**Kick-off: serving robot for restaurants**

A leasing company that equips restaurants wants a robot in the figure of a waitress. It carries one tray from kitchen to table, follows a magnetic strip on the floor, stops for people in its way, and greets guests with a lit face, a voice and a screen. Waiting staff are hard to find, and the figure draws guests. We will build 200 a year. The lessor's technicians look after the fleet, so battery, drive wheels and electronics must be reachable on site with hand tools.

Targets:
- Payload 10 kg, on a flat tray area of at least 330 × 220 mm. Tray rim 850 to 1,100 mm above the floor.
- Height 1,500 mm. At most 620 mm wide and 800 mm long. Turns on the spot within a 1.1 m circle.
- At most 55 kg empty, so that two people can lift it into a van.
- At least 0.6 m/s laden.
- 12 hours' work at an average draw of 42 W, then a full charge within 10 hours from the lessor's 29.4 V, 3 A charger.
- Doesn't overturn on a 10° tilt board, laden or empty, facing any way.
- A stop button within reach of staff halts it, laden, within 0.5 m from full speed. One welded contact must not keep it driven.
- Indoors, on hard floors that are sometimes wet, with falls to 1:80 and joints to 2 mm.

Given: the strip is 50 mm wide. Stops are marked by 125 kHz cards of 85.6 × 54 mm. The lessor's 7 inch tablet, 176 × 120 × 10 mm, goes in the chest.

Factory cost should stay near €2,400, and tooling under €40,000 in all. We are a light metal and plastics fabricator. We have no laminating room, and two fitters for final assembly.

The designer's answer:

**What the tray and the floor demand**

Laden, the robot weighs 48 + 10 = 58 kg, or 569 N. The tray hangs ahead of the body, so it governs frame, castors and stability. The floor joints govern drive torque and grip.

**Design decisions**

1. **Tray across the body.** The tray is 425 wide and 305 deep, its centre 273 ahead of the axle. Its moment is 98 N × 0.273 m = 27 N m. Set lengthwise from the same rear edge, it would make the robot 820 long and need a 1.12 m turning circle. Both break the limits.

2. **Drive axle in the middle.** Two driven wheels steer by their difference in speed. With the axle central, the tray's corner sweeps a radius of 463. An axle 160 further back would need a 1.23 m circle. One 160 further forward turns tighter, but leaves the strip sensor only about 50 ahead of it, against 212 here, and that is little lead for steering.

3. **Four castors carry, two sprung wheels drive.** Six rigid wheels would leave the driven pair hanging over a dip. Each drive therefore hangs on a swing arm with ±2.5°, or 6.5 mm at the wheel. The spring gives 15 mm × 3.2 N/mm = 48 N. Through levers of 215 and 150 that is 69 N at the tyre, and the drive's own weight adds about 40.

4. **Swing-arm pivot ahead of the wheel.** The pivot is 150 ahead and 86 high, so forward thrust presses the tyres down. At a friction of 0.5 they pass 0.5 × 218 / (1 − 0.5 × 86/150) = 153 N. With the pivot behind, they would pass 85 N. Laden, the front castors carry (98 × 273 + 351 × 172) / 358 = 243 N. To lift their 38 mm rollers over a 2 mm joint from rest takes 243 × 0.5 = 121 N, so only the forward pivot does it.

5. **Gearmotors of 60 W, 100 rpm.** On 127 mm wheels they give 0.66 m/s. The joint asks 121/2 × 0.0635 = 3.8 N m a wheel; starting at 0.5 m/s² up a 1:80 fall asks about 1.1, plus rolling resistance. Each gives 4 N m rated and 8 peak.

6. **A steel skeleton carries the tray, not the shells.** Load-bearing shells would save the mast, but no shell could then come off for service without taking the tray down. A 40 × 40 × 2 mast stands on the top deck and bolts at the waist to a spine of the same tube. The tray's moment stresses them to about 10 MPa. The arms have 20 × 20 × 2 cores; with the whole load over one arm, 26,800 N mm / 730 mm³ = 37 MPa. Two 6 mm dowels clock each arm on its shoulder plate and take the moment. The tray drops on with four 16 mm pegs in 24 mm holes, which absorb the scatter of the welded arms.

7. **Shells formed from ABS sheet.** We can't laminate. Injection moulds for the ten large shells, even at an assumed €20,000 each, would add €1,000 a robot in the first year and break the tooling limit. Forming needs only one-sided tools. Skirt, torso and head part into front and rear, the arms into inner and outer, so that each half draws straight off. Walls are 4 mm on the skirt, 3.5 on the torso and 3 on head and arms.

8. **Weight low, castors wide.** The base is 8 mm steel and the 3.8 kg battery lies on it at the back, against the tray. The castors stand as far out as they can swivel under the hem.

9. **Battery and stop circuit.** The charger fixes seven lithium cells in series. Five such rows of 5 Ah cells give 25.9 V × 25 Ah = 648 Wh; the cells weigh 35 × 70 g = 2.5 kg of the pack's 3.8. The stop button, on the back at 1,112, has two closed contacts, each in the coil circuit of its own relay. The brake relay and the main relay each cut the drive outright: the 47 ohm precharge resistor has a small relay of its own on the controller, in the main relay's stop contact. The brake relay, when it drops, also lays the drive rail on a 10 ohm resistor.

**Bought parts**

Gearmotors, wheels, castors, battery, motor drivers, relays, converters, strip sensor, card reader, sonar, voice module, speaker, stop button, lamps and bow tie. We make two boards: the controller and the 23-LED face.

**Leads to shells that come off**

- Motor leads rise through the middle deck with slack for the swing.
- Looms climb the mast, front and back, to skirt, chest and head.
- The front skirt has one 14-way plug on a loop that lets it stand 300 off. The back's loop allows 200.
- The rear skirt's two plugs are pulled through the hatch.

**Making**

- Shells, hatch, tray, visor and face lens: vacuum formed, then routed. Torso and arms have 2.5° of draft at their partings.
- Base plate, swing arms, pivot supports and battery holders: laser-cut S235, bent where needed at an inside radius of one thickness.
- Decks and brackets: laser-cut 5052 aluminium.
- Mast, spine and shoulder bars: sawn tube, welded to laser-cut plates.
- Hubs, pins, lower posts and spring guides: turned free-cutting steel. Spring caps and seats: turned acetal. Skids: milled acetal.
- Seam ribs and blocks: machined ABS with brass inserts. Bezel: milled ABS.

**Assembly, from the floor up**

1. Fit castors, sensors, skids, pivot supports and spring guides to the base.
2. Pin in the complete drives; add battery tray, posts, springs and caps.
3. Add the wired middle deck, then the top deck with the mast.
4. Screw on the rear skirt, plug the front skirt's loom, and close it.
5. Bolt on spine, chest and arms; plug and fit the back; build the head.
6. Slide in the battery, screw down its stop, close the hatch, set on the tray.

For service, the pack comes out through a 212 × 182 opening. A wheel slides 28 off its hub and drops through the base. Either skirt half comes off from outside.

**Check against the brief**

- Payload 10 kg: met for the arms with its centre on the tray's middle line; 37 MPa in an arm core with all of it over one arm, against a yield of 235. Not shown for the tray: the sag and creep of its 3 mm ABS between the hands have to be worked out.
- Tray: met; flat area about 368 × 248 (least 330 × 220), rim at 988 (850 to 1,100).
- Size: met; 1,500 high, 548 wide (limit 620), 700 long (800), turning circle 926 (1,100).
- Mass: met at the design figure of 48 kg (limit 55); weigh the first one.
- Speed: met at the motors' rated 24 V, 0.66 m/s (least 0.6). Near the end of a charge, at 21 V, it may fall to 0.66 × 21/24 = 0.58; to be tested. So the controller sends it to charge at 22.5 V: 0.66 × 22.5/24 = 0.62, to be measured laden.
- Running time: to be tested. A full new pack of 20 Ah would give 518/42 = 12.3 h, but the voltage drop of the diode in the charging lead leaves the pack a few per cent short of full. That alone could use up the margin, and so could ageing. The 25 Ah pack gives 25.9 × 25/42 = 15.4 h, less these losses and what is left in it at 22.5 V.
- Charging: to be tested; 25 Ah / 3 A = 8.3 h, plus the final taper.
- Tilt: to be tested. I estimate about 14° laden, forward and sideways; the rear castors lift at about 8°. Empty and facing uphill has still to be worked out.
- Stopping: to be tested; estimate 0.3 m on the level. The resistor's braking fades with speed, so down a 1:80 fall the halt needs the same drag as standing there. If the main relay welds, the brake relay still cuts the drive. If the brake relay sticks, the robot coasts further, perhaps past 0.5 m; the lessor must say whether the limit holds in that case too. A precharge resistor left across the main relay could then still feed the drivers (29.4 − 18) / 47 × 18 = 4 W and let it creep; its own relay cuts that too.
- Joints of 2 mm: met from rest on dry floor, at a friction of 0.5. Missed from rest on wet tile, where the tyres pass 79 N of the 121 needed. No stop card is laid just before a joint; if a person halts it there, the controller backs it off 100 for a run-up: 58 × 0.5 × 0.1 = 2.9 J, and the lift takes 243 × 0.002 = 0.5 J. Backing off needs the rear sonar row.
- Falls of 1:80: driving met; starting uphill takes about 1.1 N m of the 4 rated, plus rolling resistance. Standing with power off: missed until a trial shows that it stays. There is no parking brake, so only friction holds it against a 7 N pull. If it rolls, friction pads on the drive wheels must add the missing drag, 7 N at most. That costs up to 7 × 0.66 = 5 W at full speed, and staff can still push the robot.
- Stopping for people: missed near the floor, otherwise to be tested. The four sonar heads sit 482 high and may miss low objects. Low rows that find a crawling child must be added, at the front and, for reversing, at the back. The sonar controller takes only four heads and the front plug's 14 ways are full, so heads, leads and controller have to be worked out together, and the heads' height and lean tried.
- Tablet: met; 176 × 120 in an opening of 177 × 121. Strip and cards: to be tested; the strip sensor hangs 22 above the floor and the card reader 20, with steel near it.
- Service on site: met; to drop a wheel out, the robot must be propped up.
- Greeting: face, voice and screen are fitted; to be tried in a full restaurant.
- Wet floors, apart from grip: not shown; splash ratings must be settled for the gearmotors, strip sensor and card reader.
- Cost and tooling: not costed. Formed shells, laser-cut plate and bought drives serve both. Before release, both must be costed against €2,400 and €40,000, and the two fitters' hours worked out for 200 a year.

The main weakness is a tall figure on a small base. Empty and on its castors alone, a backward push of 471 × 128/1,110 = 54 N at the shoulders would overturn it, so staff must push it at the hips. The 128 is the rear castors' 159 − 13 of trail, less about 18 of lean before the drive wheels reach their lower stops. Three skids under the base's edge, 5 above the floor, catch it. At the back, 250 out less 20 of lean, overturning it takes 471 × 230/1,110 = 98 N; at the sides, 254 out, about as much. In front, the strip sensor and the castors' swing fill the edge. There the laden robot has the castors' 199 − 13, less 47 for the load and about 18 of lean, and goes over at 569 × 121/1,110 = 62 N. A skid ahead of the sensor, without steel, has to be worked out. Push tests on all sides must show whether this is enough.

The low sonar rows, the front skid and the friction pads aren't in the model yet. Release waits for the first two, and for the pads if the trial asks for them.

design.py (build123d, millimetres) builds the pieces and their assembly, and ends with product, the parts list, where each made piece names the folder of its shop programs. Part 1 of 4:

FILE: design.py
"""Restaurant delivery robot: a waitress figure on two driven wheels that follows a magnetic floor strip. It faces -y; its left is +x."""

import functools
import math
from bisect import bisect
from itertools import accumulate

from build123d import *


SEAM = 0.08  # each half stops this short of its parting
BOND = 0.15  # glue line
BACK_GAP = 1  # the backs of torso and head stop this short, over their ribs, to take up the scatter of posts and shells
DRAFT, DRAFT_DEEP = 2.5, 20  # at the partings of torso, arms and hands, fading over this depth
SKIRT_WALL, TORSO_WALL, ARM_WALL, HEAD_WALL, VISOR_WALL, TRAY_WALL = 4, 3.5, 3, 3, 2, 3
HEM_Z, WAIST_Z, WAIST_GAP, NECK_TOP = 35, 945, 1.2, 1242
# Rows: height, half width, half depth. They run on past hem and waist
SKIRT_ROWS = [(0, 242, 242), (35, 265, 265), (70, 274, 274), (105, 267, 267), (140, 250, 250), (200, 213, 213), (260, 176, 176), (320, 146, 144), (400, 128, 123), (470, 134, 122),
              (540, 151, 128), (600, 164, 135), (660, 170, 138), (740, 161, 131), (820, 131, 110), (880, 110, 96), (935, 106, 92), (985, 108, 93)]
# Rows: height, half width, half depth, fullness (2 is an ellipse)
TORSO_ROWS = [(920, 105, 92, 2), (948, 106.5, 92, 2), (975, 123, 93, 2.3), (1040, 149, 97, 2.8), (1090, 153, 97, 3), (1148, 153, 88, 3), (1175, 149, 71, 3), (1188, 133, 61, 2.8),
              (1193, 100, 56, 2.5), (1196, 72, 53, 2.2), (1201, 56, 51, 2), (1214, 50, 50, 2), (1260, 50, 50, 2)]
NECK_D = 100
# Flat panel of chest and back: distance from the middle, width, bottom, top; at its face and at its buried foot
PLINTH_FACE, PLINTH_FOOT, PLINTH_CORNER, PLINTH_EDGE = (112, 218, 1010, 1168), (42, 242, 980, 1179), 14, 6
CHEST_Y = PLINTH_FACE[0]
SCREEN_Z = 1095
BEZEL_W, BEZEL_H, BEZEL_T, BEZEL_R, BEZEL_CHAMFER, BEZEL_HOLE_DEEP = 204, 133, 9, 6, 1.5, 7.5
BEZEL_WINDOW, BEZEL_SCREWS = (168, 115), (190, 100)
BEZEL_SLOTS, BEZEL_SLOT = [(92, up) for up in (14, 26, 38)], (8, 3, 1)  # places; length, width, depth
TABLET_W, TABLET_H, TABLET_T = 176, 120, 10
SONAR_Z, SONAR_D, SONAR_XS = 482, 19, (-120, -47, 47, 120)
GRILLE_Z, GRILLE_HOLE, GRILLE_RINGS = 877, 4, [(0, 1, 0), (25, 6, 30), (48, 12, 0)]  # radius, holes, first angle
LAMP_Z, LAMP_ANGLE, LAMP_D, LAMP_RING_D, LAMP_RING_H, LAMP_RING_BLEND = 147, 5, 50, 76, 7, 6
LAMP_RING_EASE = 90  # the ring's underside is curved at so much more than the skirt's radius
PANEL_THREAD = 22  # lamps, main switch and stop button
PANEL_HOLE = PANEL_THREAD + 0.25
PORT_Z, PORT_ANGLE, SOCKET_THREAD, SOCKET_CAP_BORE = 125, 40, 16, 15.5  # main switch and GX16 charge socket, either side of the hatch
HATCH_W, HATCH_Z0, HATCH_Z1, HATCH_R, HATCH_GAP = 248, 54, 262, 28, 0.8
HATCH_LAP, HATCH_LEDGE, HATCH_SILL = 12, 18, 62  # the frame's reach behind the skirt and behind the hatch; its sill lies below the battery
HATCH_OPENING = (HATCH_W - 2 * HATCH_LEDGE, HATCH_Z1 - HATCH_LEDGE - HATCH_SILL, HATCH_R - HATCH_LEDGE, (HATCH_Z1 - HATCH_LEDGE + HATCH_SILL) / 2)
HATCH_SCREWS = [(side * (HATCH_W / 2 - 8), z) for z in (100, 215) for side in (-1, 1)]
STOP_Z = 1112  # stop button on the back
# Each half of the skirt is screwed to the frame at hem and waist, and the rear half to the ribs of the front. All these screws are reached from outside, so either half comes off by itself
SKIRT_HOLE, SKIRT_SCREW_HEAD, SKIRT_INSERT_DEEP = 6, (9.4, 0.8), 10  # M4 with 1 of play each way, under the flange of an ISO 7380-2 head
RIB_Z, RIB_W, RIB_Y, RIB_LEAD = (88, 916), 14, (-11, 14), 3  # seam ribs: ends, width, front and back, lead-in
RIB_NOTCH, RIB_BRIDGE = (38, 17), 54  # round the lamp's nut: length, depth; how far up and down the rib swells behind it
SEAM_SCREW_Y, SEAM_SCREW_ZS = 7, (102, 270, 450, 620, 770)
LAP_W, LAP_T, LAP_LEAD, SIDE_RIB_Z, SHOULDER_RIB_Z, HEAD_RIB_ANGLE = 10, 20, 2, (956, 1072), (1148, 1236), 61  # ribs behind the seams of torso and head
BLOCK_ANGLES, BLOCK_L, BLOCK_T, BLOCK_INNER, BLOCK_SCREW_R, BLOCK_CHAMFER, HEM_SCREW_Z = (25, 52, 128, 155), 56, 20, 230, 240, 6, 73  # clear of the wheels' way out
FRONT_BLOCK_ANGLES = (208, 332)  # two more blocks are bonded in the front half and screwed from under the base, so the hem's front bears no screw heads
WAIST_BLOCK_X, WAIST_BLOCK_YS, WAIST_BLOCK_T, WAIST_BLOCK_SCREW, WAIST_SEAT_Y = 72, (3, 41), 15, (86, 14), 33  # two for each half; the front screws lie under the tray
# Every lead to a shell that comes off passes through a keyed plug on that shell. Width and height of each pair
LOOM_PLUG, SWITCH_PLUG, CHARGER_PLUG, STOP_PLUG = (26, 10), (16, 9), (11, 7), (14, 7)
PLUG_L, PLUG_NOSE, PLUG_GRIP, PLUG_WALL, PLUG_FOOT = 20, 10, 10, 1.2, (20, 3)  # the socket's length; its self-adhesive foot: diameter, height
LOOM_PLUG_Z, PORT_PLUG_Z, PORT_PLUG_ANGLE, STOP_PLUG_AT = 650, 160, 52, (-55, 1072)
CLIP, CLIP_SPOTS = (14, 1.5, 3.4, 6), [(22, 205), (45, 390), (45, 600)]  # on the lamps' leads: foot, its thickness, bore, length; angle from the side and height

# ---- Arms, each in a frame of its own: x across the arm, y and z in its plane
SHOULDER_X, SHOULDER_Z, TOE_IN = 188.5, 1110, 9
# Rows: back or lower edge (y, z), front or upper edge (y, z), width outward, width inward. They run on past the wrist
ARM_ROWS = [(9, 1161, -9, 1161, 5, 27), (22, 1158, -22, 1158, 12, 32), (33, 1150, -33, 1150, 21, 34), (41, 1136, -41, 1136, 28, 34), (45, 1112, -45, 1112, 33, 34), (45, 1060, -45, 1060, 35, 34),
            (43, 985, -42, 985, 33, 34), (42, 925, -41, 932, 32, 34), (40, 878, -42, 917, 32, 35), (25, 842, -47, 908, 33, 36), (-8, 825, -54, 904, 34, 37), (-48, 825, -64, 903, 35, 37),
            (-98, 839, -102, 911, 33, 34), (-158, 868, -160, 931, 29, 30), (-215, 898, -215, 950, 26, 26), (-245, 912, -245, 960, 25, 25)]
ARM_FULLNESS, WRIST_Y = 2.5, -215
SHOULDER_CAP, ELBOW_CAP = (0, 1112, 44, 33, 38), (-12, 872, 62, 35, 42)  # y, z, diameter, rim and crown from the arm's middle
CAP_STEM, CAP_DEEP, CAP_PLAY = 18, 12, 0.3
# Hands lie palm up under the tray. Rows: y, half width, depth below the palm, fullness; they begin behind the wrist
PALM_ROWS = [(-190, 25, 72, 3.6), (-215, 26, 61, 3.6), (-242, 31, 50, 3.2), (-270, 38, 40, 3), (-298, 41, 31, 3), (-318, 40, 25, 3), (-334, 37, 14, 2.8), (-346, 33, 6, 2.5)]
FINGERS = [(-24, -325, -24, -352), (-8, -325, -8, -365), (8, -325, 8, -370), (24, -325, 24, -362), (22, -258, 42, -300)]  # from, to; the last is the thumb
FINGER_R, FINGER_SUNK, WRIST_GAP = 14.5, 4.5, 0.3
TRAY_W, TRAY_L, TRAY_H, TRAY_R, TRAY_Y, TRAY_Z = 425, 305, 25, 38, -273, 963
TRAY_LIP, TRAY_FLARE, TRAY_BLEND = 9, 35, 5
PEG_D, PEG_H, PEG_YS, PEG_LEAD, PEG_SUNK, PEG_PLAY = 16, 10, (-190, -325), 3, 1, 8  # the play takes up the scatter of the welded arms

# ---- Head: a spheroid about the ear axis
HEAD_Y, HEAD_Z, HEAD_HALF, HEAD_R = -12, 1358, 128, 140
VISOR_LEAN, VISOR_CUT = 18, 50  # its edge's plane: lean, and distance from the head's middle
FACE_W, FACE_H, FACE_R, FACE_DROP, LENS_LAP = 168, 120, 38, 10, 9
EAR_D, EAR_TIP_D, EAR_RIM_X, EAR_TIP_X, EAR_BACK_X, EAR_FLANGE_D = 94, 64, 126, 141, 109, 114
EAR_BLEND, EAR_POCKET, EAR_SINK = 6, (50, 26), (9, 8)  # pocket: diameter, depth; counterbores: diameter, floor
EAR_SCREWS = [(31, -20), (31, 20)]  # behind and above the ear axis, driven from outside
BOW_W, BOW_H, BOW_Y, BOW_Z, BOW_KNOT = 116, 44, -73, 1197, 16
BOW_SCREW_Z, BOW_TAB, BOW_TAB_Y = 1211, (11, 1.2), -NECK_D / 2  # it hangs by a tab on a screw in the neck: width, thickness; the tab's back
EYE_X, EYE_Z, EYE_STEP, MOUTH_Z, MOUTH_STEP = 39, 1384, 5.7, 1308, (6.6, 2.7)
FACE_BOARD, FACE_BOARD_HOLES, FACE_STANDOFF, FACE_PLUG = (184, 134, 55), (156, 56), 60, (-64, 1316)
BOARD_T = 1.6

# ---- Screws and small parts, by thread
CLEAR = {3: 3.4, 4: 4.5, 5: 5.5, 6: 6.6, 8: 9}
PITCH = {3: 0.5, 4: 0.7, 5: 0.8, 6: 1, 8: 1.25, 16: 1, 22: 1.5}
INSERT_HOLE = {d: d + 1 for d in (3, 4, 6)}
CAP_HEAD = {4: (7, 3), 5: (8.5, 4), 6: (10, 5), 8: (13, 6)}  # ISO 4762: diameter, key
BUTTON_HEAD = {3: (5.7, 1.65, 2), 4: (7.6, 2.2, 2.5), 5: (9.5, 2.75, 3)}  # ISO 7380: diameter, height, key
LOCK_NUT = {3: (5.5, 2.4, 4), 5: (8, 4.7, 6.2), 8: (13, 6.8, 9.2)}  # ISO 7040: flats, height of the hexagon, height
RIVNUT_D, RIVNUT_BODY, RIVNUT_HEAD, RIVNUT_HT, RIVNUT_L, RIVNUT_TL, RIVNUT_NECK, RIVNUT_HOLE = 4, 5.9, 9, 1, 11, 4.5, 4.7, 6  # blind rivet nut M4
CLINCH = (5.4, 0.9, 7.9, 2)  # self-clinching nut M4: shank, its length, body, its height
PENNY_WASHER = (5.3, 20, 1.2)  # bore, outside, thickness
LOCK_WASHER = (6.5, 13.5, 2.5)  # bore, outside, thickness
EDGE = 0.5  # chamfer on turned ends

# ---- Chassis
BASE_D, BASE_W, BASE_Z, BASE_T = 500, 514, 53, 8  # it is wider across the wheels, where it bridges their slots
BASE_TOP = BASE_Z + BASE_T
# A wheel slides 28 outward in its slot to clear the hub and its screw, and drops out below
WHEEL_SLOT, MOTOR_SLOT, BASE_NOTCH = (150, 232, 68), (34, 52), (95, -202)  # x from, x to, half length; x from, half length; half width, y
DECK_T, MID_Z, MID_D, TOP_Z, TOP_D = 5, 190, 380, 263, 290
MID_TOP, TOP_TOP = MID_Z + DECK_T, TOP_Z + DECK_T
POST_D, POST_GRID, POST_THREAD = 20, (164, 160), 18
POST_FLATS, POST_STUD, POST_RELIEF = 18, 17, (6, 3)  # the upper posts' studs screw the middle deck down; relief: diameter, width
CASTOR_FRONT, CASTOR_REAR, CASTOR_PAD = (121, -199), (170, 159), 50
CASTOR_D, CASTOR_W, CASTOR_TRAIL, CASTOR_PLATE, CASTOR_HOLES, CASTOR_T = 38, 17, 13, 48, 36, 2
# Skids catch the robot when it is pushed over: length, width, height; they end 5 above the floor. At the sides they stand clear of the wheels' way out
SKID, SKID_SCREW, SKID_GRIP, SKID_BORE = (60, 20, BASE_Z - 5), 18, 9, 11
SKID_SPOTS = [(0, 240, 0), (244, 0, 90), (-244, 0, 90)]  # x, y, turn
GROMMET_HOLE, GROMMET_BORE, DRIVER_HOLE = 25, 19, 8
EARTH_Y, EARTH_TAG = 25, (10, 1, 5, 14)  # tag: ring, its thickness, barrel, reach
MID_GROMMETS, TOP_GROMMET = [(68, 16), (-68, 16), (0, 58), (0, -152)], (0, 80)

# ---- Drives. Gearmotor: 90 mm flange, four M6 on a 104 circle, pilot 36, shaft 12 with a DIN 6885 key 4 x 4
WHEEL_D, WHEEL_W, TRACK, RIM_D, WEB_T = 127, 32, 370, 100, 6
AXLE_Z = WHEEL_D / 2
GEAR_X, GEAR_SQUARE, GEAR_L, GEAR_OFFSET, GEAR_PCD, GEAR_PILOT, MOTOR_D, MOTOR_L = 158, 90, 65, 18, 104, 36, 86, 50
GEAR_BOLTS = [(GEAR_OFFSET + a * GEAR_PCD / math.sqrt(8), b * GEAR_PCD / math.sqrt(8)) for a in (1, -1) for b in (1, -1)]  # above and beside the axle
SHAFT_D, SHAFT_L, SHAFT_COLLAR, KEY, KEY_L, KEY_AT, KEY_SEAT, KEYWAY_TOP = 12, 32, 5, 4, 20, 19, 3.5, 7.8
HUB_D, HUB_END, HUB_FLANGE_D, HUB_FLANGE, HUB_PCD, HUB_PLAY = 28, 32.5, 60, (14, 22), 45, 0.1
ARM_T, ARM_SHELF_Z, ARM_SHELF_X, ARM_Y, ARM_BOTTOM = 6, 133, 110, (-48, 48, 85), 35  # y: front, back of the cheek, back of the shelf
PIVOT_Y, PIVOT_Z, PIVOT_NOSE, SWING = -150, 86, 19, 2.5  # a wheel rises and drops 6.5; after 2 degrees of pitch its spring no longer helps the robot over
BOSS_D, BOSS_L, BUSH = 25, 50, (10, 16, 10, 22, 3)  # bush: bore, outside (r7, in a boss reamed H7), length, flange, its thickness
PIVOT_X = GEAR_X + ARM_T - BOSS_L / 2
SUPPORT_T, SUPPORT_L, SUPPORT_LUG = 4, 64, 14
# Two dowels aim each support; its two screws stand on the other diagonal, where a key passes the boss
SUPPORT_BOLTS, SUPPORT_PINS = ([(way * x, way * 22) for way in (-1, 1)] for x in (12, -12))
SUPPORT_GAP = BOSS_L + 2 * BUSH[4] + 0.6
PIN_D, PIN_HEAD, PIN_GROOVE = BUSH[0] - 0.05, (16, 4), (9.6, 1.1)  # groove for a DIN 471 circlip
PIN_GRIP = SUPPORT_GAP + 2 * SUPPORT_T + 0.5
PIN_L = PIN_GRIP + 4
# Springs of 3.2 N/mm, 48 N as fitted: a wheel carries 109 N (66 to 152 over its travel), and the castors keep over half of the weight
SPRING_X, SPRING_Y, SPRING_D, SPRING_WIRE, SPRING_COILS, SPRING_FREE = 130, 65, 30, 2.5, 6, 57
SPRING_FLANGE, SPRING_SPIGOT = 32, SPRING_D - 2 * SPRING_WIRE - 1  # of the cap above it and the seat below
SPRING_CAP = (3, 5, 20)  # flange's thickness, spigot's length, diameter of the bump stop
SPRING_SEAT, SEAT_HOLE, SEAT_PILOT = (2, 7, 18), 22, (22.08, 5)  # flange's thickness, spigot's length, bore round the rod; pressed into the shelf: diameter, length
GUIDE_D, GUIDE_ROD = 16, 10
LARGE_WASHER_HOLE, LARGE_WASHER_D, LARGE_WASHER_T = 10.5, 30, 2.5  # ISO 7093 M10; on the guide's shoulder it is the lower stop
GUIDE_TOP, GUIDE_HOLE = 186, 14  # a screw and washer on the guide hold the cap down; the screw's head stands free in a hole of the deck
SEAT_Z = ARM_SHELF_Z + ARM_T
SPRING_Z = SEAT_Z + SPRING_SEAT[0]
SPRING_L = GUIDE_TOP - SPRING_CAP[0] - SPRING_Z
DROOP_Z = round(PIVOT_Z + (ARM_SHELF_Z - PIVOT_Z) / math.cos(math.radians(SWING)) - (SPRING_Y + LARGE_WASHER_D / 2 - PIVOT_Y) * math.tan(math.radians(SWING)), 1)  # the washer's top
BUMP_Z = round(PIVOT_Z + (SPRING_Z + SPRING_SEAT[1] - PIVOT_Z) * math.cos(math.radians(SWING)) + (SPRING_Y + SPRING_SPIGOT / 2 - EDGE - PIVOT_Y) * math.sin(math.radians(SWING)), 1)  # the cap's lower end
GUIDE_SHOULDER, GUIDE_L, SPRING_CAP_BORE = DROOP_Z - LARGE_WASHER_T - BASE_TOP, GUIDE_TOP - BASE_TOP, GUIDE_ROD + 0.5

# ---- Battery and sensors on the base. The pack slides in through the hatch, under its strap, and a stop is screwed down behind it
BATTERY, BATTERY_Y, SHEET_T, BATTERY_PAD, BATTERY_LIP = (190, 100, 100), 147, 2, (3, 2), 16  # pad: as cut, squeezed
STRAP_Y, STRAP_W, STRAP_SCREW_X, STRAP_END, BATTERY_PLAY = 121, 26, 113, 124, 0.5
BATTERY_STOP, BATTERY_STOP_SCREW, BATTERY_STOP_SLOT = (110, 32, 24), (40, 216), 9  # width, foot, height
BATTERY_BACK, BATTERY_HANDLE = BATTERY_Y + BATTERY[1] / 2, (60, 20, 20)  # handle: span, reach, width
BATTERY_Z = BASE_TOP + SHEET_T + BATTERY_PAD[1]
SENSOR_Z, GUIDE_SENSOR, BRACKET_T, BRACKET_W, BRACKET_END, BRACKET_SCREWS, BRACKET_SLOT_Z = 22, (170, 17, 50), 2, 120, -168, (45, -180), 32
READER, READER_Y, READER_EARS, READER_WINDOW, READER_SPACER = (80, 60, 18), -122, 96, (64, 44), 15

# ---- Units on the decks: length, width, height; their two ears lie on the length
EAR_REACH, EAR_T = 6, 3
DRIVER, CONVERTER, SONAR_BOX, RADIO, VOICE = (92, 60, 28), (60, 40, 20), (80, 52, 20), (44, 32, 16), (84, 40, 18)
FUSE, BREAKER, RELAY, TERMINALS, BRANCH_FUSES, RESISTOR, PRECHARGE, DIODE = (36, 18, 24), (34, 28, 26), (28, 28, 27), (94, 20, 16), (40, 26, 24), (50, 16, 16), (28, 14, 14), (36, 20, 14)
# size, x, y, turn
MID_UNITS = {"Motor driver": [(DRIVER, 128, -12, 90), (DRIVER, -128, -12, 90)], "Fuse holder": [(FUSE, -20, 138, 90)], "Breaker": [(BREAKER, 14, 138, 90)],
             "Relay": [(RELAY, 52, 131, 90), (RELAY, 14, 10, 270)], "Terminal block": [(TERMINALS, 0, 88, 0)], "Branch fuse box": [(BRANCH_FUSES, -56, 133, 90)],
             "Brake resistor": [(RESISTOR, 110, 110, -45)], "Precharge resistor": [(PRECHARGE, -22, 10, 90)], "Charge diode": [(DIODE, -110, 110, 45)]}
TOP_UNITS = {"Audio converter": [(CONVERTER, 92, 0, 90)], "Screen converter": [(CONVERTER, -92, 0, 90)], "Sonar controller": [(SONAR_BOX, 0, -96, 0)], "Radio receiver": [(RADIO, 0, 116, 0)]}
MAIN_BOARD, MAIN_BOARD_Y, MAIN_BOARD_HOLES, MAIN_STANDOFF = (136, 92, 3), -70, (122, 78), 15
# Keyed sockets on the main board: x, y, turn. Those that are plugged once the top deck is on stand along the front, in sight under its rim
MAIN_SOCKETS = {"supply": (-46, 38, 0), "charger": (-34, 38, 0), "precharge": (-22, 38, 0), "relays": (12, 38, 0), "left driver": (58, 14, 90), "right driver": (-58, 14, 90), "guide": (58, -6, 90), "reader": (-58, -6, 90),
                "left lamp": (58, -24, 90), "right lamp": (-58, -24, 90), "stop": (-39, -38, 0), "face": (-20, -38, 0), "screen": (-7, -38, 0), "voice": (8, -38, 0), "radio": (22, -38, 0), "sonar": (39, -38, 0)}

# ---- Mast and spine
TUBE, TUBE_WALL, BAR_H, BAR_WALL = 40, 2, 20, 3
FOOT, FOOT_T, FOOT_BOLTS, GUSSET, GUSSET_T = 110, 8, 84, (32, 100, 6), 4  # gusset: reach, height, corner left off
MAST_Z = TOP_TOP + FOOT_T
WAIST_T, WAIST_HALF, WAIST_END_R, WAIST_Y, WAIST_VENT, SPINE_FOOT_W = 6, 101, 78, 40, 16, 124
WAIST_BOLTS = [(x, y) for x in (-50, 50) for y in (-29, 29)]  # a driver passes before and behind the shoulder bars
SPINE_TOP, VOICE_Z = HEAD_Z + 42, 800
SHOULDER_PLATE, SHOULDER_PLATE_T, SHOULDER_PLATE_SHIFT = (76, 64, 14), 6, -6
SHELL_POST_D, SHELL_POST_THREAD = 12, 17
SLEEVE_D, SLEEVE_BORE, SLEEVE_HOLE, SLEEVE_CHAMFER = 10, 5.5, 10.2, 1.2  # through the tubes, so that bolts don't crush them; welded in the chamfers and dressed flush
CHEST_POSTS, BACK_POSTS = [(-58, SHOULDER_Z), (58, SHOULDER_Z), (0, 1062)], [(-88, SHOULDER_Z), (88, SHOULDER_Z), (0, 1035)]
CARRIER, CARRIER_T, CARRIER_SPACER, CARRIER_PORT, SCREEN_PAD = (204, 114, 8), 3, 12, (56, -36), (18, 96, 8, 82)  # port: x, up; pad: width, height, thickness, x
CARRIER_Y = -CHEST_Y + TORSO_WALL + CARRIER_SPACER  # its front
CHEST_POST_L, BACK_POST_L = -CARRIER_Y - CARRIER_T - TUBE / 2, CHEST_Y - TORSO_WALL - TUBE / 2
HEAD_POST_L = HEAD_Y + HEAD_R - HEAD_WALL - TUBE / 2 - 0.2
HEAD_FRAME_H, HEAD_FRAME_T, HEAD_FRAME_BACK, HEAD_BOLTS = 78, 3, 42, (-24, 24)
FACE_BOARD_Y = -TUBE / 2 - HEAD_FRAME_T - FACE_STANDOFF  # its back
SPEAKER_Y, SPEAKER_D, SPEAKER_HOLES, SPEAKER_BORE, MIC = -75, 78, 63, 70, (12, 7, 22, 1.5)  # microphone's boot: diameter, height, flange, its thickness
BAFFLE_W, BAFFLE_SHELF_Z, BAFFLE_FOOT, BAFFLE_SCREW_ZS = 86, 816, (36, 766), (776, 798)  # foot: width, lower end
MAST_FACE = TUBE / 2 + RIVNUT_HT  # the heads of its rivet nuts
TIE_ZS, LOOM_D, LOOM_Y = (440, 580, 720, 866), 4, WAIST_Y + 12
LOOM_FACE, LOOM_PITCH = TUBE / 2 + LOOM_D / 2 + 0.2, 3.5
SKIRT_LOOP, BACK_LOOP = (-46, 746, 470), (-40, -68, 1130)  # service loops. The skirt's: y, top, bottom; the back's: x up, x down, top

# ---- Arm cores
CORE, CORE_WALL, CORE_BEND, CORE_RISE, CORE_TOP, CORE_ELBOW_Z, CORE_END = 20, 2, 60, 28, 1136, 910, -312
HAND_PLATE_HEEL, HAND_PLATE_T = -160, 4
PALM_Z = TRAY_Z - HAND_PLATE_T
CORE_Z = PALM_Z - CORE / 2
CORE_RUN = (CORE_Z - CORE_ELBOW_Z + CORE_BEND * (2 * math.cos(math.radians(CORE_RISE)) - 1)) / math.sin(math.radians(CORE_RISE))  # the forearm's straight
CORE_LEVEL = -CORE_BEND * (1 + 2 * math.sin(math.radians(CORE_RISE))) - CORE_RUN * math.cos(math.radians(CORE_RISE))  # where it runs level
ROOT_D, ROOT_L, ROOT_NECK, ROOT_PILOT, ROOT_THREAD = 60, 42, (44, 12), (16, 4), 14
# Behind and above the root's axis. A driver passes behind the spine to each screw; two dowels clock the arm and carry the tray's moment
ROOT_BOLTS, ROOT_DOWELS = [(0, -22), (0, 22), (14, -19), (14, 19)], [(-14, -19), (-14, 19)]
DOWEL_D, DOWEL_L, DOWEL_DEEP, DOWEL_PLAY = 6, 16, 10, 0.1
ROOT_FACE = CORE / 2 + ROOT_L  # from the arm's middle
ROOT_NOTCH_D, ROOT_NOTCH_Y = 65, 6
BAR_END = SHOULDER_X - (ROOT_FACE + SHOULDER_PLATE_T) / math.cos(math.radians(TOE_IN))

UP = (Align.CENTER, Align.CENTER, Align.MIN)
DOWN = (Align.CENTER, Align.CENTER, Align.MAX)
SIDES = (1, -1)  # left, right


def even(rows, count):
    """Rows at even steps on curves that pass through the given ones and never overshoot them."""
    steps = [math.dist(a, b) for a, b in zip(rows, rows[1:])]
    rates = [[(v - u) / h for u, v in zip(a, b)] for a, b, h in zip(rows, rows[1:], steps)]
    slopes = [rates[0], *([2 * p * q / (p + q) if p * q > 0 else 0 for p, q in zip(a, b)] for a, b in zip(rates, rates[1:])), rates[-1]]
    out = []
    for i in range(count):
        s, k = i * sum(steps) / (count - 1), 0
        while k < len(steps) - 1 and s > steps[k]:
            s, k = s - steps[k], k + 1
        t, h = s / steps[k], steps[k]
        out.append([(1 + 2 * t) * (1 - t) ** 2 * a + t * (1 - t) ** 2 * h * p + t * t * (3 - 2 * t) * b + t * t * (t - 1) * h * q
                    for a, b, p, q in zip(rows[k], rows[k + 1], slopes[k], slopes[k + 1])])
    return out


def arch(a, b, rise, fullness=2, count=16):
    """Evenly spaced points on half a superellipse that stands on a and b, and rises by the vector rise."""
    fine = []
    for k in range(361):
        c, s = math.cos(k * math.pi / 360), math.sin(k * math.pi / 360)
        r = (abs(c) ** fullness + abs(s) ** fullness) ** (-1 / fullness)
        fine.append((r * c, r * s))
    half, high = (a - b).length / 2, rise.length
    run = [0, *accumulate(math.hypot(half * (q[0] - p[0]), high * (q[1] - p[1])) for p, q in zip(fine, fine[1:]))]
    points = []
    for k in range(count + 1):
        i = min(bisect(run, s := run[-1] * k / count) - 1, 359)
        u, v = (p + (q - p) * (s - run[i]) / (run[i + 1] - run[i]) for p, q in zip(fine[i], fine[i + 1]))
        points.append((a + b) / 2 + (a - b) / 2 * u + rise * v)
    return points


def half_body(arches, way, wall=0.0, draft=DRAFT, foot=8):
    """A smooth solid through the arches, which rise along way from a parting plane; it goes on for foot behind that plane. With wall: the room inside a shell that thick."""
    sections, last, lean = [], len(arches) - 1, math.tan(math.radians(draft))
    for i, ring in enumerate(arches):
        points, leans, across = [], [], (ring[0] - ring[-1]).normalized()
        square = across.cross(way)
        for j, p in enumerate(ring):
            along = arches[min(i + 1, last)][j] - arches[max(i - 1, 0)][j]
            about = way if j == 0 else -way if j == len(ring) - 1 else ring[j + 1] - ring[j - 1]
            inward = about.cross(along).normalized() * math.copysign(1, -square.dot(along))
            drafted = (inward - way * inward.dot(way)) * lean * DRAFT_DEEP * math.tanh((p - ring[0]).dot(way) / DRAFT_DEEP)
            points.append(p + inward * wall + drafted)
            leans.append(inward * lean)
        if i in (0, last):  # the ends are flat
            level = sum((q - ring[0]).dot(square) for q in points) / len(points)
            points = [q + square * (level - (q - ring[0]).dot(square)) for q in points]
            leans = [v - square * v.dot(square) for v in leans]
        step = (points[1] - points[0]).length
        curve = Edge.make_spline(points, [(way + leans[0]) * step, -(way + leans[-1]) * step], parameters=list(range(len(points))), scale=False)
        corners = [points[-1], points[-1] - (way + across / 10) * foot, points[0] - (way - across / 10) * foot, points[0]]
        sections.append(Wire([curve, *(Edge.make_line(p, q) for p, q in zip(corners, corners[1:]))]))
    return Solid.make_loft(sections)


def between(low, high):
    """A box from corner to corner."""
    return Solid.make_box(*(b - a for a, b in zip(low, high)), Plane(low))


def window(width, height, radius, z, side=-1):
    """A rounded rectangle at that height, drawn out toward the front (-1) or the back (1)."""
    with BuildPart(mode=Mode.PRIVATE) as prism:
        with BuildSketch(Plane.XZ):
            with Locations((0, z)):
                RectangleRounded(width, height, radius)
        extrude(amount=-300 * side)
    return prism.part


def spheroid(inset):
    """The head's surface, moved in by inset."""
    with BuildPart(mode=Mode.PRIVATE) as ball:
        with BuildSketch(Plane.XZ):
            Ellipse(HEAD_HALF - inset, HEAD_R - inset)
            split(bisect_by=Plane.XZ, keep=Keep.TOP)
        revolve(axis=Axis.X)
    return ball.part


@functools.cache
def skirt_arches():
    profile = Edge.make_spline([Vector(row) for row in SKIRT_ROWS])
    rows = [profile @ (k / 44) for k in range(45)]
    return [arch(Vector(half, 0, z), Vector(-half, 0, z), Vector(0, -deep, 0)) for z, half, deep in rows]


@functools.cache
def skirt_body(wall=0.0):
    """The front half of the skirt, solid, its surface moved in by wall. The rear half is the same, turned round."""
    return half_body(skirt_arches(), Vector(0, -1, 0), wall, draft=0)


@functools.cache
def on_skirt(start, toward, wall=0.0):
    """The plane that touches the skirt where a line from start meets it; z points out, and x is level."""
    body = skirt_body(wall) if start[1] + toward[1] < 0 else skirt_body(wall).rotate(Axis.Z, 180)
    point, normal = max(body.faces(), key=lambda f: f.area).find_intersection_points(Axis(start, toward))[-1]
    normal = normal if normal.dot(Vector(toward)) > 0 else -normal
    return Plane(point, Vector(0, 0, 1).cross(normal), normal)


def polar(radius, angle, z=0):
    return (radius * math.cos(math.radians(angle)), radius * math.sin(math.radians(angle)), z)


def sonar_seats():
    return [on_skirt((x, 0, SONAR_Z), (0, -1, 0)) for x in SONAR_XS]


def lamp_seats():
    return [on_skirt((0, 0, LAMP_Z), polar(1, angle)) for angle in (-LAMP_ANGLE, 180 + LAMP_ANGLE)]


def port_seats():
    return [on_skirt((0, 0, PORT_Z), polar(1, 90 - side * PORT_ANGLE)) for side in SIDES]


def hatch_seats():
    return [on_skirt((x, 0, z), (0, 1, 0)) for x, z in HATCH_SCREWS]


def grille_seats():
    spots = [polar(radius, first + 360 * k / count) for radius, count, first in GRILLE_RINGS for k in range(count)]
    return [on_skirt((x, 0, GRILLE_Z + up), (0, -1, 0)) for x, up, _ in spots]


def levelled(seat):
    return Plane(seat.origin, seat.x_dir, (seat.z_dir.X, seat.z_dir.Y, 0))


def seam_seats(side):
    return [on_skirt((0, SEAM_SCREW_Y, z), (side, 0, 0)) for z in SEAM_SCREW_ZS]


def hem_seats():
    return [Plane(on_skirt((0, 0, HEM_SCREW_Z), polar(1, angle)).origin, z_dir=polar(1, angle)) for angle in BLOCK_ANGLES]


def waist_seats():
    """The rear pair, then the front pair."""
    return [levelled(on_skirt((0, way * WAIST_SEAT_Y, WAIST_Z - WAIST_T - WAIST_BLOCK_T / 2), (side, 0, 0))) for way in (1, -1) for side in SIDES]


def skirt_screw_seats(half=None):
    """All, or those of the front (-1) or the rear (1) half."""
    return [seat for seat in hem_seats() + waist_seats() + seam_seats(1) + seam_seats(-1) if half is None or seat.origin.Y * half > 0]


def hatch_window(grown):
    return window(HATCH_W + 2 * grown, HATCH_Z1 - HATCH_Z0 + 2 * grown, HATCH_R + grown, (HATCH_Z0 + HATCH_Z1) / 2, 1)


def face_window(grown):
    return window(FACE_W + 2 * grown, FACE_H + 2 * grown, FACE_R + grown, -FACE_DROP)


@functools.cache
def torso_body(wall=0.0):
    """The front half of the torso with its neck and plinth, solid, its surface moved in by wall. The rear half is the same, turned round."""
    thinned = 0.02 * wall  # the sheet draws thinner at the sides
    arches = [arch(Vector(half + thinned, 0, z), Vector(-half - thinned, 0, z), Vector(0, -deep, 0), fullness, 24) for z, half, deep, fullness in even(TORSO_ROWS, 48)]
    with BuildPart(mode=Mode.PRIVATE) as body:
        for out, width, bottom, top in (PLINTH_FACE, PLINTH_FOOT):
            with BuildSketch(Plane.XZ.offset(out)):
                with Locations((0, (bottom + top + 0.1 * wall) / 2)):
                    RectangleRounded(width - 2.2 * wall, top - bottom - 2.25 * wall, PLINTH_CORNER - 1.25 * wall + (CHEST_Y - out) / 5)
        loft()
        if wall:
            split(bisect_by=Plane.XZ.offset(CHEST_Y - wall), keep=Keep.BOTTOM)
        fillet(body.faces().sort_by(Axis.Y)[0].edges(), PLINTH_EDGE - 1.1 * wall)
        add(half_body(arches, Vector(0, -1, 0), wall))
    return body.part


@functools.cache
def arm_body(way, outer, wall=0.0):
    """The outer or inner half of an arm, solid, on the side way (1 or -1) of the arm's plane."""
    rows = even(ARM_ROWS[:5], 9)[:-1] + even(ARM_ROWS[4:], 40)
    arches = [arch(Vector(0, y0, z0), Vector(0, y1, z1), Vector(way * (wide if outer else slim), 0, 0), ARM_FULLNESS, 12) for y0, z0, y1, z1, wide, slim in rows]
    return half_body(arches, Vector(way, 0, 0), wall)


@functools.cache
def hand_body(side, wall=0.0):
    """The back of a hand, solid, its surface moved in by wall. It goes on for FINGER_SUNK above the palm."""
    arches = [arch(Vector(half, y, PALM_Z), Vector(-half, y, PALM_Z), Vector(0, 0, -deep), fullness) for y, half, deep, fullness in even(PALM_ROWS, 16)]
    with BuildPart(mode=Mode.PRIVATE) as hand:
        add(half_body(arches, Vector(0, 0, -1), wall))
        for x0, y0, x1, y1 in FINGERS:
            root, tip = Vector(side * x0, y0, PALM_Z + FINGER_SUNK), Vector(side * x1, y1, PALM_Z + FINGER_SUNK)
            with BuildSketch(Plane((root + tip) / 2, tip - root, (0, 0, 1))):
                SlotCenterToCenter((tip - root).length, 2 * (FINGER_R - wall))
                split(bisect_by=Plane.XZ)
            revolve(axis=Axis(root, tip - root))
        split(bisect_by=Plane.XY.offset(PALM_Z + FINGER_SUNK - 0.2), keep=Keep.BOTTOM)
    return hand.part


def arm_place(side):
    return Location((side * SHOULDER_X, 0, 0), (0, 0, -side * TOE_IN))


def facing(point, way):
    """A place whose z points along way."""
    return Location(Plane(point, z_dir=way))


HEAD_PLACE = Location((0, HEAD_Y, HEAD_Z))
VISOR_TURN = Rot(90 - VISOR_LEAN, 0, 0)


# ---------------------------------------------------------------- Shells
@functools.cache
def skirt_half():
    return (skirt_body() & between((-300, -300, HEM_Z), (300, -SEAM, WAIST_Z - 0.75 * WAIST_GAP))) - skirt_body(SKIRT_WALL)


def make_skirt_front():
    with BuildPart() as skirt:
        add(skirt_half())
        for seats, d in ((sonar_seats(), SONAR_D), (lamp_seats(), PANEL_HOLE), (grille_seats(), GRILLE_HOLE), (skirt_screw_seats(-1), SKIRT_HOLE)):
            with Locations(*seats):
                Cylinder(d / 2, 4 * SKIRT_WALL, mode=Mode.SUBTRACT)
    return skirt.part


def make_skirt_rear():
    with BuildPart() as skirt:
        add(skirt_half(), rotation=(0, 0, 180))
        add(hatch_window(0), mode=Mode.SUBTRACT)
        for seat, d in zip(port_seats(), (PANEL_HOLE, SOCKET_THREAD + 0.25)):
            with Locations(seat):
                Cylinder(d / 2, 4 * SKIRT_WALL, mode=Mode.SUBTRACT)
        with Locations(*skirt_screw_seats(1)):
            Cylinder(SKIRT_HOLE / 2, 4 * SKIRT_WALL, mode=Mode.SUBTRACT)
    return skirt.part


def make_hatch():
    with BuildPart() as hatch:
        add(skirt_half(), rotation=(0, 0, 180))
        add(hatch_window(-HATCH_GAP), mode=Mode.INTERSECT)
        with Locations(*hatch_seats()):
            Cylinder(CLEAR[4] / 2, 4 * SKIRT_WALL, mode=Mode.SUBTRACT)
    return hatch.part


def make_hatch_frame():
    with BuildPart() as frame:
        add(skirt_body(SKIRT_WALL + BOND), rotation=(0, 0, 180))
        add(between((-HATCH_W / 2 - HATCH_LAP, 0, HATCH_Z0 - HATCH_LAP), (HATCH_W / 2 + HATCH_LAP, 300, HATCH_Z1 + HATCH_LAP)), mode=Mode.INTERSECT)
        add(skirt_body(2 * SKIRT_WALL + BOND), rotation=(0, 0, 180), mode=Mode.SUBTRACT)
        add(window(*HATCH_OPENING, 1), mode=Mode.SUBTRACT)
        with Locations(*hatch_seats()):
            Cylinder(INSERT_HOLE[4] / 2, 6 * SKIRT_WALL, mode=Mode.SUBTRACT)
    return frame.part


def torso_half(turn, short):
    with BuildPart(mode=Mode.PRIVATE) as half:
        add(torso_body())
        add(between((-200, -200, WAIST_Z + 0.25 * WAIST_GAP), (200, -short, NECK_TOP)), mode=Mode.INTERSECT)
        add(torso_body(TORSO_WALL), mode=Mode.SUBTRACT)
    with BuildPart(mode=Mode.PRIVATE) as notched:
        add(half.part, rotation=(0, 0, turn))
        with Locations((0, ROOT_NOTCH_Y, SHOULDER_Z)):
            Cylinder(ROOT_NOTCH_D / 2, 2 * SHOULDER_X, rotation=(0, 90, 0), mode=Mode.SUBTRACT)
    return notched.part


def make_torso_front():
    with BuildPart() as torso:
        add(torso_half(0, SEAM))
        with BuildSketch(Plane.XZ.offset(CHEST_Y)):
            with Locations((0, SCREEN_Z)):
                RectangleRounded(TABLET_W + 1, TABLET_H + 1, 5)
                with GridLocations(*BEZEL_SCREWS, 2, 2):
                    Circle(CLEAR[3] / 2)
        extrude(amount=-TORSO_WALL - 1, mode=Mode.SUBTRACT)
        with Locations(facing((0, -NECK_D / 2, BOW_SCREW_Z), (0, -1, 0))):
            Cylinder(CLEAR[5] / 2, 4 * TORSO_WALL, mode=Mode.SUBTRACT)
    return torso.part


def make_torso_rear():
    with BuildPart() as torso:
        add(torso_half(180, BACK_GAP))
        with BuildSketch(Plane.XZ.offset(-CHEST_Y)):
            with Locations((0, STOP_Z)):
                Circle(PANEL_HOLE / 2)
            with Locations(*BACK_POSTS):
                Circle(CLEAR[5] / 2)
        extrude(amount=TORSO_WALL + 1, mode=Mode.SUBTRACT)
    return torso.part


def arm_holes(outer):
    """y, z and diameter of the holes for the two caps, or for the root."""
    return [(y, z, d + CAP_PLAY) for y, z, d, *_ in (SHOULDER_CAP, ELBOW_CAP)] if outer else [(0, SHOULDER_Z, ROOT_D + CAP_PLAY)]


def arm_half(outer):
    """A half of the left arm."""
    way = 1 if outer else -1
    with BuildPart() as half:
        add(arm_body(way, outer))
        add(between((SEAM if outer else -60, WRIST_Y, 800), (60 if outer else -SEAM, 60, 1200)), mode=Mode.INTERSECT)
        add(arm_body(way, outer, ARM_WALL), mode=Mode.SUBTRACT)
        for y, z, d in arm_holes(outer):
            with Locations((0, y, z)):
                Cylinder(d / 2, 120, rotation=(0, 90, 0), mode=Mode.SUBTRACT)
    return half.part


@functools.cache
def make_left_arm_outer():
    return arm_half(True)


@functools.cache
def make_left_arm_inner():
    return arm_half(False)


def make_right_arm_outer():
    return mirror(make_left_arm_outer(), Plane.YZ)


def make_right_arm_inner():
    return mirror(make_left_arm_inner(), Plane.YZ)


def cap_sizes(cap):
    """Its diameter, and the heights of rim and crown over the arm's core."""
    return cap[2], *(out - CORE / 2 - BOND for out in cap[3:])


def cap(d, rim, crown):
    """A domed plug whose stem stands on the arm's core, at z = 0."""
    with BuildPart() as plug:
        with BuildSketch(Plane.XZ):
            with BuildLine():
                Polyline((0, crown), (0, 0), (CAP_STEM / 2, 0), (CAP_STEM / 2, rim - CAP_DEEP), (d / 2, rim - CAP_DEEP), (d / 2, rim))
                RadiusArc((0, crown), (d / 2, rim), dome_radius(d, crown - rim))
            make_face()
        revolve(axis=Axis.Z)
    return plug.part


def dome_radius(d, rise):
    return (d * d / 4 + rise * rise) / (2 * rise)


def make_shoulder_cap():
    return cap(*cap_sizes(SHOULDER_CAP))


def make_elbow_cap():
    return cap(*cap_sizes(ELBOW_CAP))


def hand_shell(side):
    with BuildPart() as hand:
        add(hand_body(side))
        add(between((-100, -400, 850), (100, WRIST_Y - WRIST_GAP, PALM_Z - SEAM)), mode=Mode.INTERSECT)
        add(hand_body(side, ARM_WALL), mode=Mode.SUBTRACT)
    return hand.part


def make_left_hand():
    return hand_shell(1)


def make_right_hand():
    return hand_shell(-1)


def tray_body(wall):
    """The tray's underside (0) or top (TRAY_WALL), as a solid that reaches up past the rim."""
    slope, rim = math.tan(math.radians(TRAY_FLARE)), TRAY_H - TRAY_WALL + wall
    inset = TRAY_LIP + wall / math.cos(math.radians(TRAY_FLARE)) + (TRAY_H - TRAY_WALL - wall) * slope
    with BuildPart(mode=Mode.PRIVATE) as body:
        with BuildSketch(Plane.XY.offset(wall)):
            RectangleRounded(TRAY_W - 2 * inset, TRAY_L - 2 * inset, TRAY_R + 6 - inset)
        extrude(amount=rim - wall, taper=-TRAY_FLARE)
        with BuildSketch(Plane.XY.offset(rim)):
            Rectangle(TRAY_W + 40, TRAY_L + 40)
        extrude(amount=10)
        fillet(body.faces().sort_by(Axis.Z)[0].edges(), TRAY_BLEND + TRAY_WALL - wall)
        fillet(body.faces().filter_by(Plane.XY).sort_by(Axis.Z)[1].inner_wires()[0].edges(), TRAY_BLEND - TRAY_WALL + wall)
    return body.part


def peg_spots():
    """Where the pegs stand under the tray."""
    return [(at.X, at.Y - TRAY_Y) for side in SIDES for y in PEG_YS for at in [(arm_place(side) * Pos(0, y)).position]]


def make_tray():
    with BuildPart() as tray:
        with BuildSketch():
            RectangleRounded(TRAY_W, TRAY_L, TRAY_R)
        extrude(amount=TRAY_H + 1)
        add(tray_body(0), mode=Mode.INTERSECT)
        add(tray_body(TRAY_WALL), mode=Mode.SUBTRACT)
        with Locations(*peg_spots()):  # seats of the pegs
            Cylinder(PEG_D / 2 + BOND, PEG_SUNK, align=UP, mode=Mode.SUBTRACT)
    return tray.part


def head_half(side):
    """The front (-1) or rear (1) half of the head, with its notches for ears and neck."""
    with BuildPart(mode=Mode.PRIVATE) as half:
        add(spheroid(0))
        add(spheroid(HEAD_WALL), mode=Mode.SUBTRACT)
        split(bisect_by=Plane((0, BACK_GAP if side > 0 else -SEAM, 0), z_dir=(0, side, 0)))
        Cylinder((EAR_D + CAP_PLAY) / 2, 2 * EAR_TIP_X, rotation=(0, 90, 0), mode=Mode.SUBTRACT)
        with BuildSketch():
            with Locations((0, -HEAD_Y)):
                Circle(NECK_D / 2 + 1)
                if side > 0:
                    Rectangle(NECK_D + 2, -2 * HEAD_Y, align=(Align.CENTER, Align.MAX))
        extrude(amount=-HEAD_R, mode=Mode.SUBTRACT)
    return half.part


def make_head_front():
    with BuildPart() as head:
        add(head_half(-1))
        add(face_window(LENS_LAP + 1), mode=Mode.SUBTRACT)
    return head.part


def make_head_rear():
    with BuildPart() as head:
        add(head_half(1))
        Cylinder(CLEAR[5] / 2, 2 * HEAD_R + 2, rotation=(90, 0, 0), mode=Mode.SUBTRACT)
    return head.part


def make_visor():
    """A cap on its edge's plane, z pointing out of the face."""
    with BuildPart() as visor:
        add(spheroid(-BOND - VISOR_WALL))
        add(spheroid(-BOND), mode=Mode.SUBTRACT)
        split(bisect_by=Plane.XY.offset(VISOR_CUT))
        add(VISOR_TURN.inverse() * face_window(0), mode=Mode.SUBTRACT)
        split(bisect_by=Plane.YZ)
        mirror(about=Plane.YZ)
    return visor.part


def make_face_lens():
    with BuildPart() as lens:
        add(spheroid(0))
        add(spheroid(VISOR_WALL), mode=Mode.SUBTRACT)
        add(face_window(LENS_LAP), mode=Mode.INTERSECT)
    return lens.part


def make_ear():
    """About z, from the head's middle outward. Its flange lies inside both head halves."""
    inside = lambda r: (r, (HEAD_HALF - HEAD_WALL - BOND) * math.sqrt(1 - (r / (HEAD_R - HEAD_WALL - BOND)) ** 2))
    with BuildPart() as ear:
        with BuildSketch(Plane.XZ) as profile:
            with BuildLine():
                Polyline(inside(EAR_D / 2), (EAR_D / 2, EAR_RIM_X), (EAR_TIP_D / 2, EAR_TIP_X), (0, EAR_TIP_X), (0, EAR_BACK_X), (EAR_FLANGE_D / 2, EAR_BACK_X), inside(EAR_FLANGE_D / 2))
                ThreePointArc(inside(EAR_FLANGE_D / 2), inside((EAR_D + EAR_FLANGE_D) / 4), inside(EAR_D / 2))
            make_face()
            fillet([v for v in profile.vertices() if v.X > EAR_TIP_D / 2 - 1 and v.Y > EAR_RIM_X - 1], EAR_BLEND)
        revolve(axis=Axis.Z)
        with Locations((0, 0, EAR_BACK_X)):
            Cylinder(EAR_POCKET[0] / 2, EAR_POCKET[1], align=UP, mode=Mode.SUBTRACT)
        with Locations(*[(x, y, EAR_BACK_X) for x, y in EAR_SCREWS]):
            Cylinder(CLEAR[4] / 2, EAR_SINK[1], align=UP, mode=Mode.SUBTRACT)
        with Locations(*[(x, y, EAR_BACK_X + EAR_SINK[1]) for x, y in EAR_SCREWS]):
            Cylinder(EAR_SINK[0] / 2, EAR_TIP_X - EAR_BACK_X, align=UP, mode=Mode.SUBTRACT)
    return ear.part


def under_lamp(wall):
    """The skirt as a lamp sees it, but flatter across, so that the rear half slides out from under the ring's edge."""
    line = [on_skirt((0, 0, z), (0, -1, 0), wall).origin for z in range(LAMP_Z - 50, LAMP_Z + 51, 10)]
    with BuildPart(mode=Mode.PRIVATE) as bell:
        with BuildSketch(Plane.YZ):
            with BuildLine():
                curve = Spline(*[(LAMP_RING_EASE - point.Y, point.Z) for point in line])
                Polyline(curve @ 1, (0, (curve @ 1).Y), (0, (curve @ 0).Y), curve @ 0)
            make_face()
        revolve(axis=Axis.Z)
    return on_skirt((0, 0, LAMP_Z), (0, -1, 0)).location.inverse() * Pos(0, LAMP_RING_EASE, 0) * bell.part


def make_lamp_ring():
    """Stands on the skirt, whose curve its underside follows."""
    with BuildPart() as ring:
        with Locations((0, 0, LAMP_RING_H)):
            Cylinder(LAMP_RING_D / 2, LAMP_RING_H + 6, align=DOWN)
        fillet(ring.edges().group_by(Axis.Z)[-1], LAMP_RING_BLEND)
        Cylinder(PANEL_HOLE / 2, 40, mode=Mode.SUBTRACT)
        add(under_lamp(-SEAM), mode=Mode.SUBTRACT)
    return ring.part


def make_bezel():
    """Lies on z = 0 with its face up."""
    with BuildPart() as bezel:
        with BuildSketch():
            RectangleRounded(BEZEL_W, BEZEL_H, BEZEL_R)
            RectangleRounded(*BEZEL_WINDOW, BEZEL_R - 2, mode=Mode.SUBTRACT)
        extrude(amount=BEZEL_T)
        chamfer(bezel.faces().sort_by(Axis.Z)[-1].edges(), BEZEL_CHAMFER)
        with BuildSketch(Plane.XY.offset(BEZEL_T)):
            with Locations(*BEZEL_SLOTS):
                SlotOverall(*BEZEL_SLOT[:2])
        extrude(amount=-BEZEL_SLOT[2], mode=Mode.SUBTRACT)
        with GridLocations(*BEZEL_SCREWS, 2, 2):
            Cylinder(INSERT_HOLE[3] / 2, BEZEL_HOLE_DEEP, align=UP, mode=Mode.SUBTRACT)
    return bezel.part

def make_bow_tie():
    """Bought: a satin bow with a tab behind its knot."""
    wide, thick = BOW_TAB
    with BuildPart() as tie:
        for side in SIDES:
            for out, high, puff in ((0.08, 0.3, 8), (0.3, 0.62, 13), (0.65, 0.93, 16), (0.92, 1, 12), (1, 0.86, 4)):
                with BuildSketch(Plane.YZ.offset(side * out * BOW_W / 2)):
                    with Locations((BOW_Y, BOW_Z)):
                        Ellipse(puff / 2, high * BOW_H / 2)
            loft()
            with Locations((side * 0.3 * BOW_W, BOW_Y - 10, BOW_Z)):  # the fold
                Cone(2, 5.5, 0.42 * BOW_W, rotation=(0, side * 90, 0), mode=Mode.SUBTRACT)
        with BuildSketch(Plane.YZ):  # the knot
            with Locations((BOW_Y + 1, BOW_Z)):
                RectangleRounded(BOW_KNOT, BOW_KNOT, 6)
        extrude(amount=BOW_KNOT / 2, both=True)
        top = BOW_Z + BOW_KNOT / 2
        add(between((-wide / 2, BOW_Y + 3, top - 2 * thick), (wide / 2, BOW_TAB_Y - thick / 2, top - thick)))
        with BuildSketch(Plane.XZ.offset(-BOW_TAB_Y)):
            with Locations((0, BOW_SCREW_Z)):
                Circle(wide / 2)
                Rectangle(wide, BOW_SCREW_Z - top + 1.5 * thick, align=(Align.CENTER, Align.MAX))
                Circle(CLEAR[5] / 2, mode=Mode.SUBTRACT)
        extrude(amount=thick)
        add(Pos(0, -SEAM / 2) * torso_body(), mode=Mode.SUBTRACT)  # the tab lies on the neck's flare
    return tie.part


# ---------------------------------------------------------------- Ribs behind the seams, and the skirt's blocks
def wall_line(room, out, low, high, count):
    """Points up the left side of a room, at the distance out from its parting, between two heights: x and z, each with the way inward."""
    slab = room & between((0, -out - 1, low), (300, -out, high))
    edge = max((edge for edge in slab.edges().group_by(Axis.Y)[-1] if edge.geom_type != GeomType.LINE), key=lambda edge: (edge @ 0 - edge @ 1).length * (abs((edge @ 0 - edge @ 1).Z) > 1))
    steps = sorted((k / count for k in range(count + 1)), reverse=(edge @ 0).Z > (edge @ 1).Z)
    up = steps[-1] - steps[0]
    return [(Vector((edge @ t).X, (edge @ t).Z), Vector(-(edge % t).Z, (edge % t).X) * up) for t in steps]


def seam_rib_line():
    return wall_line(skirt_body(SKIRT_WALL), -RIB_Y[0], *RIB_Z, 48)


def side_rib_line():
    return wall_line(torso_body(TORSO_WALL), LAP_T / 2 - LAP_LEAD, *SIDE_RIB_Z, 16)


def shoulder_rib_line():
    return wall_line(torso_body(TORSO_WALL), LAP_T / 2 - LAP_LEAD, *SHOULDER_RIB_Z, 36)


def head_rib_line():
    """Over the crown, from ear to ear."""
    wide, high = HEAD_HALF - HEAD_WALL, HEAD_R - HEAD_WALL
    size = math.sqrt(1 - ((LAP_T / 2 - LAP_LEAD) / high) ** 2)
    ways = [polar(1, 90 + HEAD_RIB_ANGLE * k / 8) for k in range(-8, 9)]
    return [(Vector(wide * c, high * s) * size, -Vector(c / wide, s / high).normalized()) for c, s, _ in ways]


def rib_outline(line, width):
    """A band inside the wall's line; width gives how wide it is at a height."""
    outer, inner = [at + way * BOND for at, way in line], [at + way * width(at.Y) for at, way in line]
    with BuildSketch(mode=Mode.PRIVATE) as band:
        with BuildLine():
            Spline(*outer)
            Line(outer[-1], inner[-1])
            Spline(*inner)
            Line(inner[0], outer[0])
        make_face()
    return band.sketch


def wall_edges(face, line):
    """The edges of a rib's face that run along the wall."""
    wall = Edge.make_spline([Vector(at.X, face.center().Y, at.Y) for at, _ in line])
    return [edge for edge in face.edges() if wall.distance_to(edge @ 0.5) < 1]


def lap_rib(line):
    """Bonded half into a front shell; the rear shell slides over the other half."""
    outline = rib_outline(line, lambda z: LAP_W)
    with BuildPart() as rib:
        with BuildSketch(Plane.XZ.offset(-LAP_T / 2)):
            add(outline)
        extrude(amount=LAP_T)
        chamfer([edge for face in rib.faces().filter_by(Plane.XZ) for edge in wall_edges(face, line)], LAP_LEAD)
    return rib.part


def make_side_rib():
    return lap_rib(side_rib_line())


def make_shoulder_rib():
    return lap_rib(shoulder_rib_line())


def make_head_rib():
    return lap_rib(head_rib_line())


@functools.cache
def make_left_seam_rib():
    line, (long, deep), lamp = seam_rib_line(), RIB_NOTCH, on_skirt((0, RIB_Y[0], LAMP_Z), (1, 0, 0))
    notch = lamp.origin - lamp.z_dir * SKIRT_WALL
    outline = rib_outline(line, lambda z: RIB_W + deep * math.cos(math.pi / 2 * min(abs(z - notch.Z) / RIB_BRIDGE, 1)) ** 2)
    with BuildPart() as rib:
        with BuildSketch(Plane.XZ.offset(-RIB_Y[1])):
            add(outline)
            with Locations((notch.X, notch.Z)):
                RectangleRounded(2 * deep, long, 5, rotation=math.degrees(math.atan2(lamp.z_dir.Z, lamp.z_dir.X)), mode=Mode.SUBTRACT)
        extrude(amount=RIB_Y[1] - RIB_Y[0])
        chamfer(wall_edges(rib.faces().sort_by(Axis.Y)[-1], line), RIB_LEAD)
        with Locations(*seam_seats(1)):
            Cylinder(INSERT_HOLE[4] / 2, 6 * RIB_W, mode=Mode.SUBTRACT)
    return rib.part


def make_right_seam_rib():
    return mirror(make_left_seam_rib(), Plane.YZ)


def insert_hole():
    """A drilled hole for an M4 insert, which goes down from z = 0."""
    r = INSERT_HOLE[4] / 2
    return turned((0, 1), (r, 1), (r, -SKIRT_INSERT_DEEP), (0, -SKIRT_INSERT_DEEP - r * math.tan(math.radians(31))))


def block_radius():
    return math.floor(-10 * max(on_skirt((0, 0, z), (0, -1, 0), SKIRT_WALL).origin.Y for z in (BASE_TOP + BLOCK_CHAMFER, BASE_TOP + BLOCK_T))) / 10


def skirt_block_seat():
    return Plane((block_radius(), 0, HEM_SCREW_Z - BASE_TOP), z_dir=(1, 0, 0))


def make_skirt_block():
    seat, bore = skirt_block_seat(), insert_hole()
    with BuildPart() as block:
        with BuildSketch():
            Circle(block_radius())
            with Locations((BLOCK_INNER, 0)):
                Rectangle(BLOCK_L, BLOCK_L, align=(Align.MIN, Align.CENTER), mode=Mode.INTERSECT)
            with Locations((BLOCK_SCREW_R, 0)):
                Circle(INSERT_HOLE[6] / 2, mode=Mode.SUBTRACT)
        extrude(amount=BLOCK_T)
        chamfer(block.edges().group_by(Axis.Z)[0].sort_by(Axis.X)[-1], BLOCK_CHAMFER)  # clears the hem's curve
        with Locations(seat):
            add(bore, mode=Mode.SUBTRACT)
    return block.part


def waist_block_seat():
    seat = waist_seats()[0]
    return Plane(seat.origin - seat.z_dir * (SKIRT_WALL + BOND) - Vector(0, 0, WAIST_Z - WAIST_T - WAIST_BLOCK_T), z_dir=seat.z_dir)


def make_waist_block():
    """For the rear left; turned over or round, it is each of the others."""
    (near, far), seat, bore = WAIST_BLOCK_YS, waist_block_seat(), insert_hole()
    wall = [(min(on_skirt((0, -y, WAIST_Z - WAIST_T - down), (1, 0, 0), SKIRT_WALL).origin.X for down in (0, WAIST_BLOCK_T)) - SEAM, y) for y in (near, (near + far) / 2, far)]
    with BuildPart() as block:
        with BuildSketch():
            with BuildLine():
                ThreePointArc(*wall)
                Polyline(wall[-1], (WAIST_BLOCK_X, far), (WAIST_BLOCK_X, near), wall[0])
            make_face()
            with Locations(WAIST_BLOCK_SCREW):
                Circle(INSERT_HOLE[6] / 2, mode=Mode.SUBTRACT)
        extrude(amount=WAIST_BLOCK_T)
        with Locations(seat):
            add(bore, mode=Mode.SUBTRACT)
    return block.part


# ---------------------------------------------------------------- Chassis
def grid(x, y, at=(0, 0)):
    return [(at[0] + a * x / 2, at[1] + b * y / 2) for b in (-1, 1) for a in SIDES]


def holes(*sets):
    """A sketch of discs, to be subtracted as round holes. Each set: a diameter and its places."""
    return Sketch() + [Pos(*spot) * Circle(d / 2, mode=Mode.PRIVATE) for d, spots in sets for spot in spots]


def unit_screws(units):
    """Where the ears of those units are screwed down."""
    return [(x + dx, y + dy) for copies in units.values() for size, x, y, turn in copies for dx, dy, _ in (polar(size[0] / 2 + EAR_REACH, turn + half) for half in (0, 180))]


CASTOR_SPOTS = [(side * x, y) for x, y in (CASTOR_FRONT, CASTOR_REAR) for side in SIDES]
CASTOR_SCREWS = [spot for castor in CASTOR_SPOTS for spot in grid(CASTOR_HOLES, CASTOR_HOLES, castor)]
WAIST_BLOCK_SCREWS = [(side * WAIST_BLOCK_SCREW[0], way * WAIST_BLOCK_SCREW[1]) for way in (1, -1) for side in SIDES]
BATTERY_STOP_SCREWS = [(side * BATTERY_STOP_SCREW[0], BATTERY_STOP_SCREW[1]) for side in SIDES]
SUPPORT_SCREWS, SUPPORT_DOWELS = ([(side * PIVOT_X + x, PIVOT_Y + y) for side in SIDES for x, y in spots] for spots in (SUPPORT_BOLTS, SUPPORT_PINS))
SPRING_SPOTS, STRAP_SCREWS = [(side * SPRING_X, SPRING_Y) for side in SIDES], [(side * STRAP_SCREW_X, STRAP_Y) for side in SIDES]
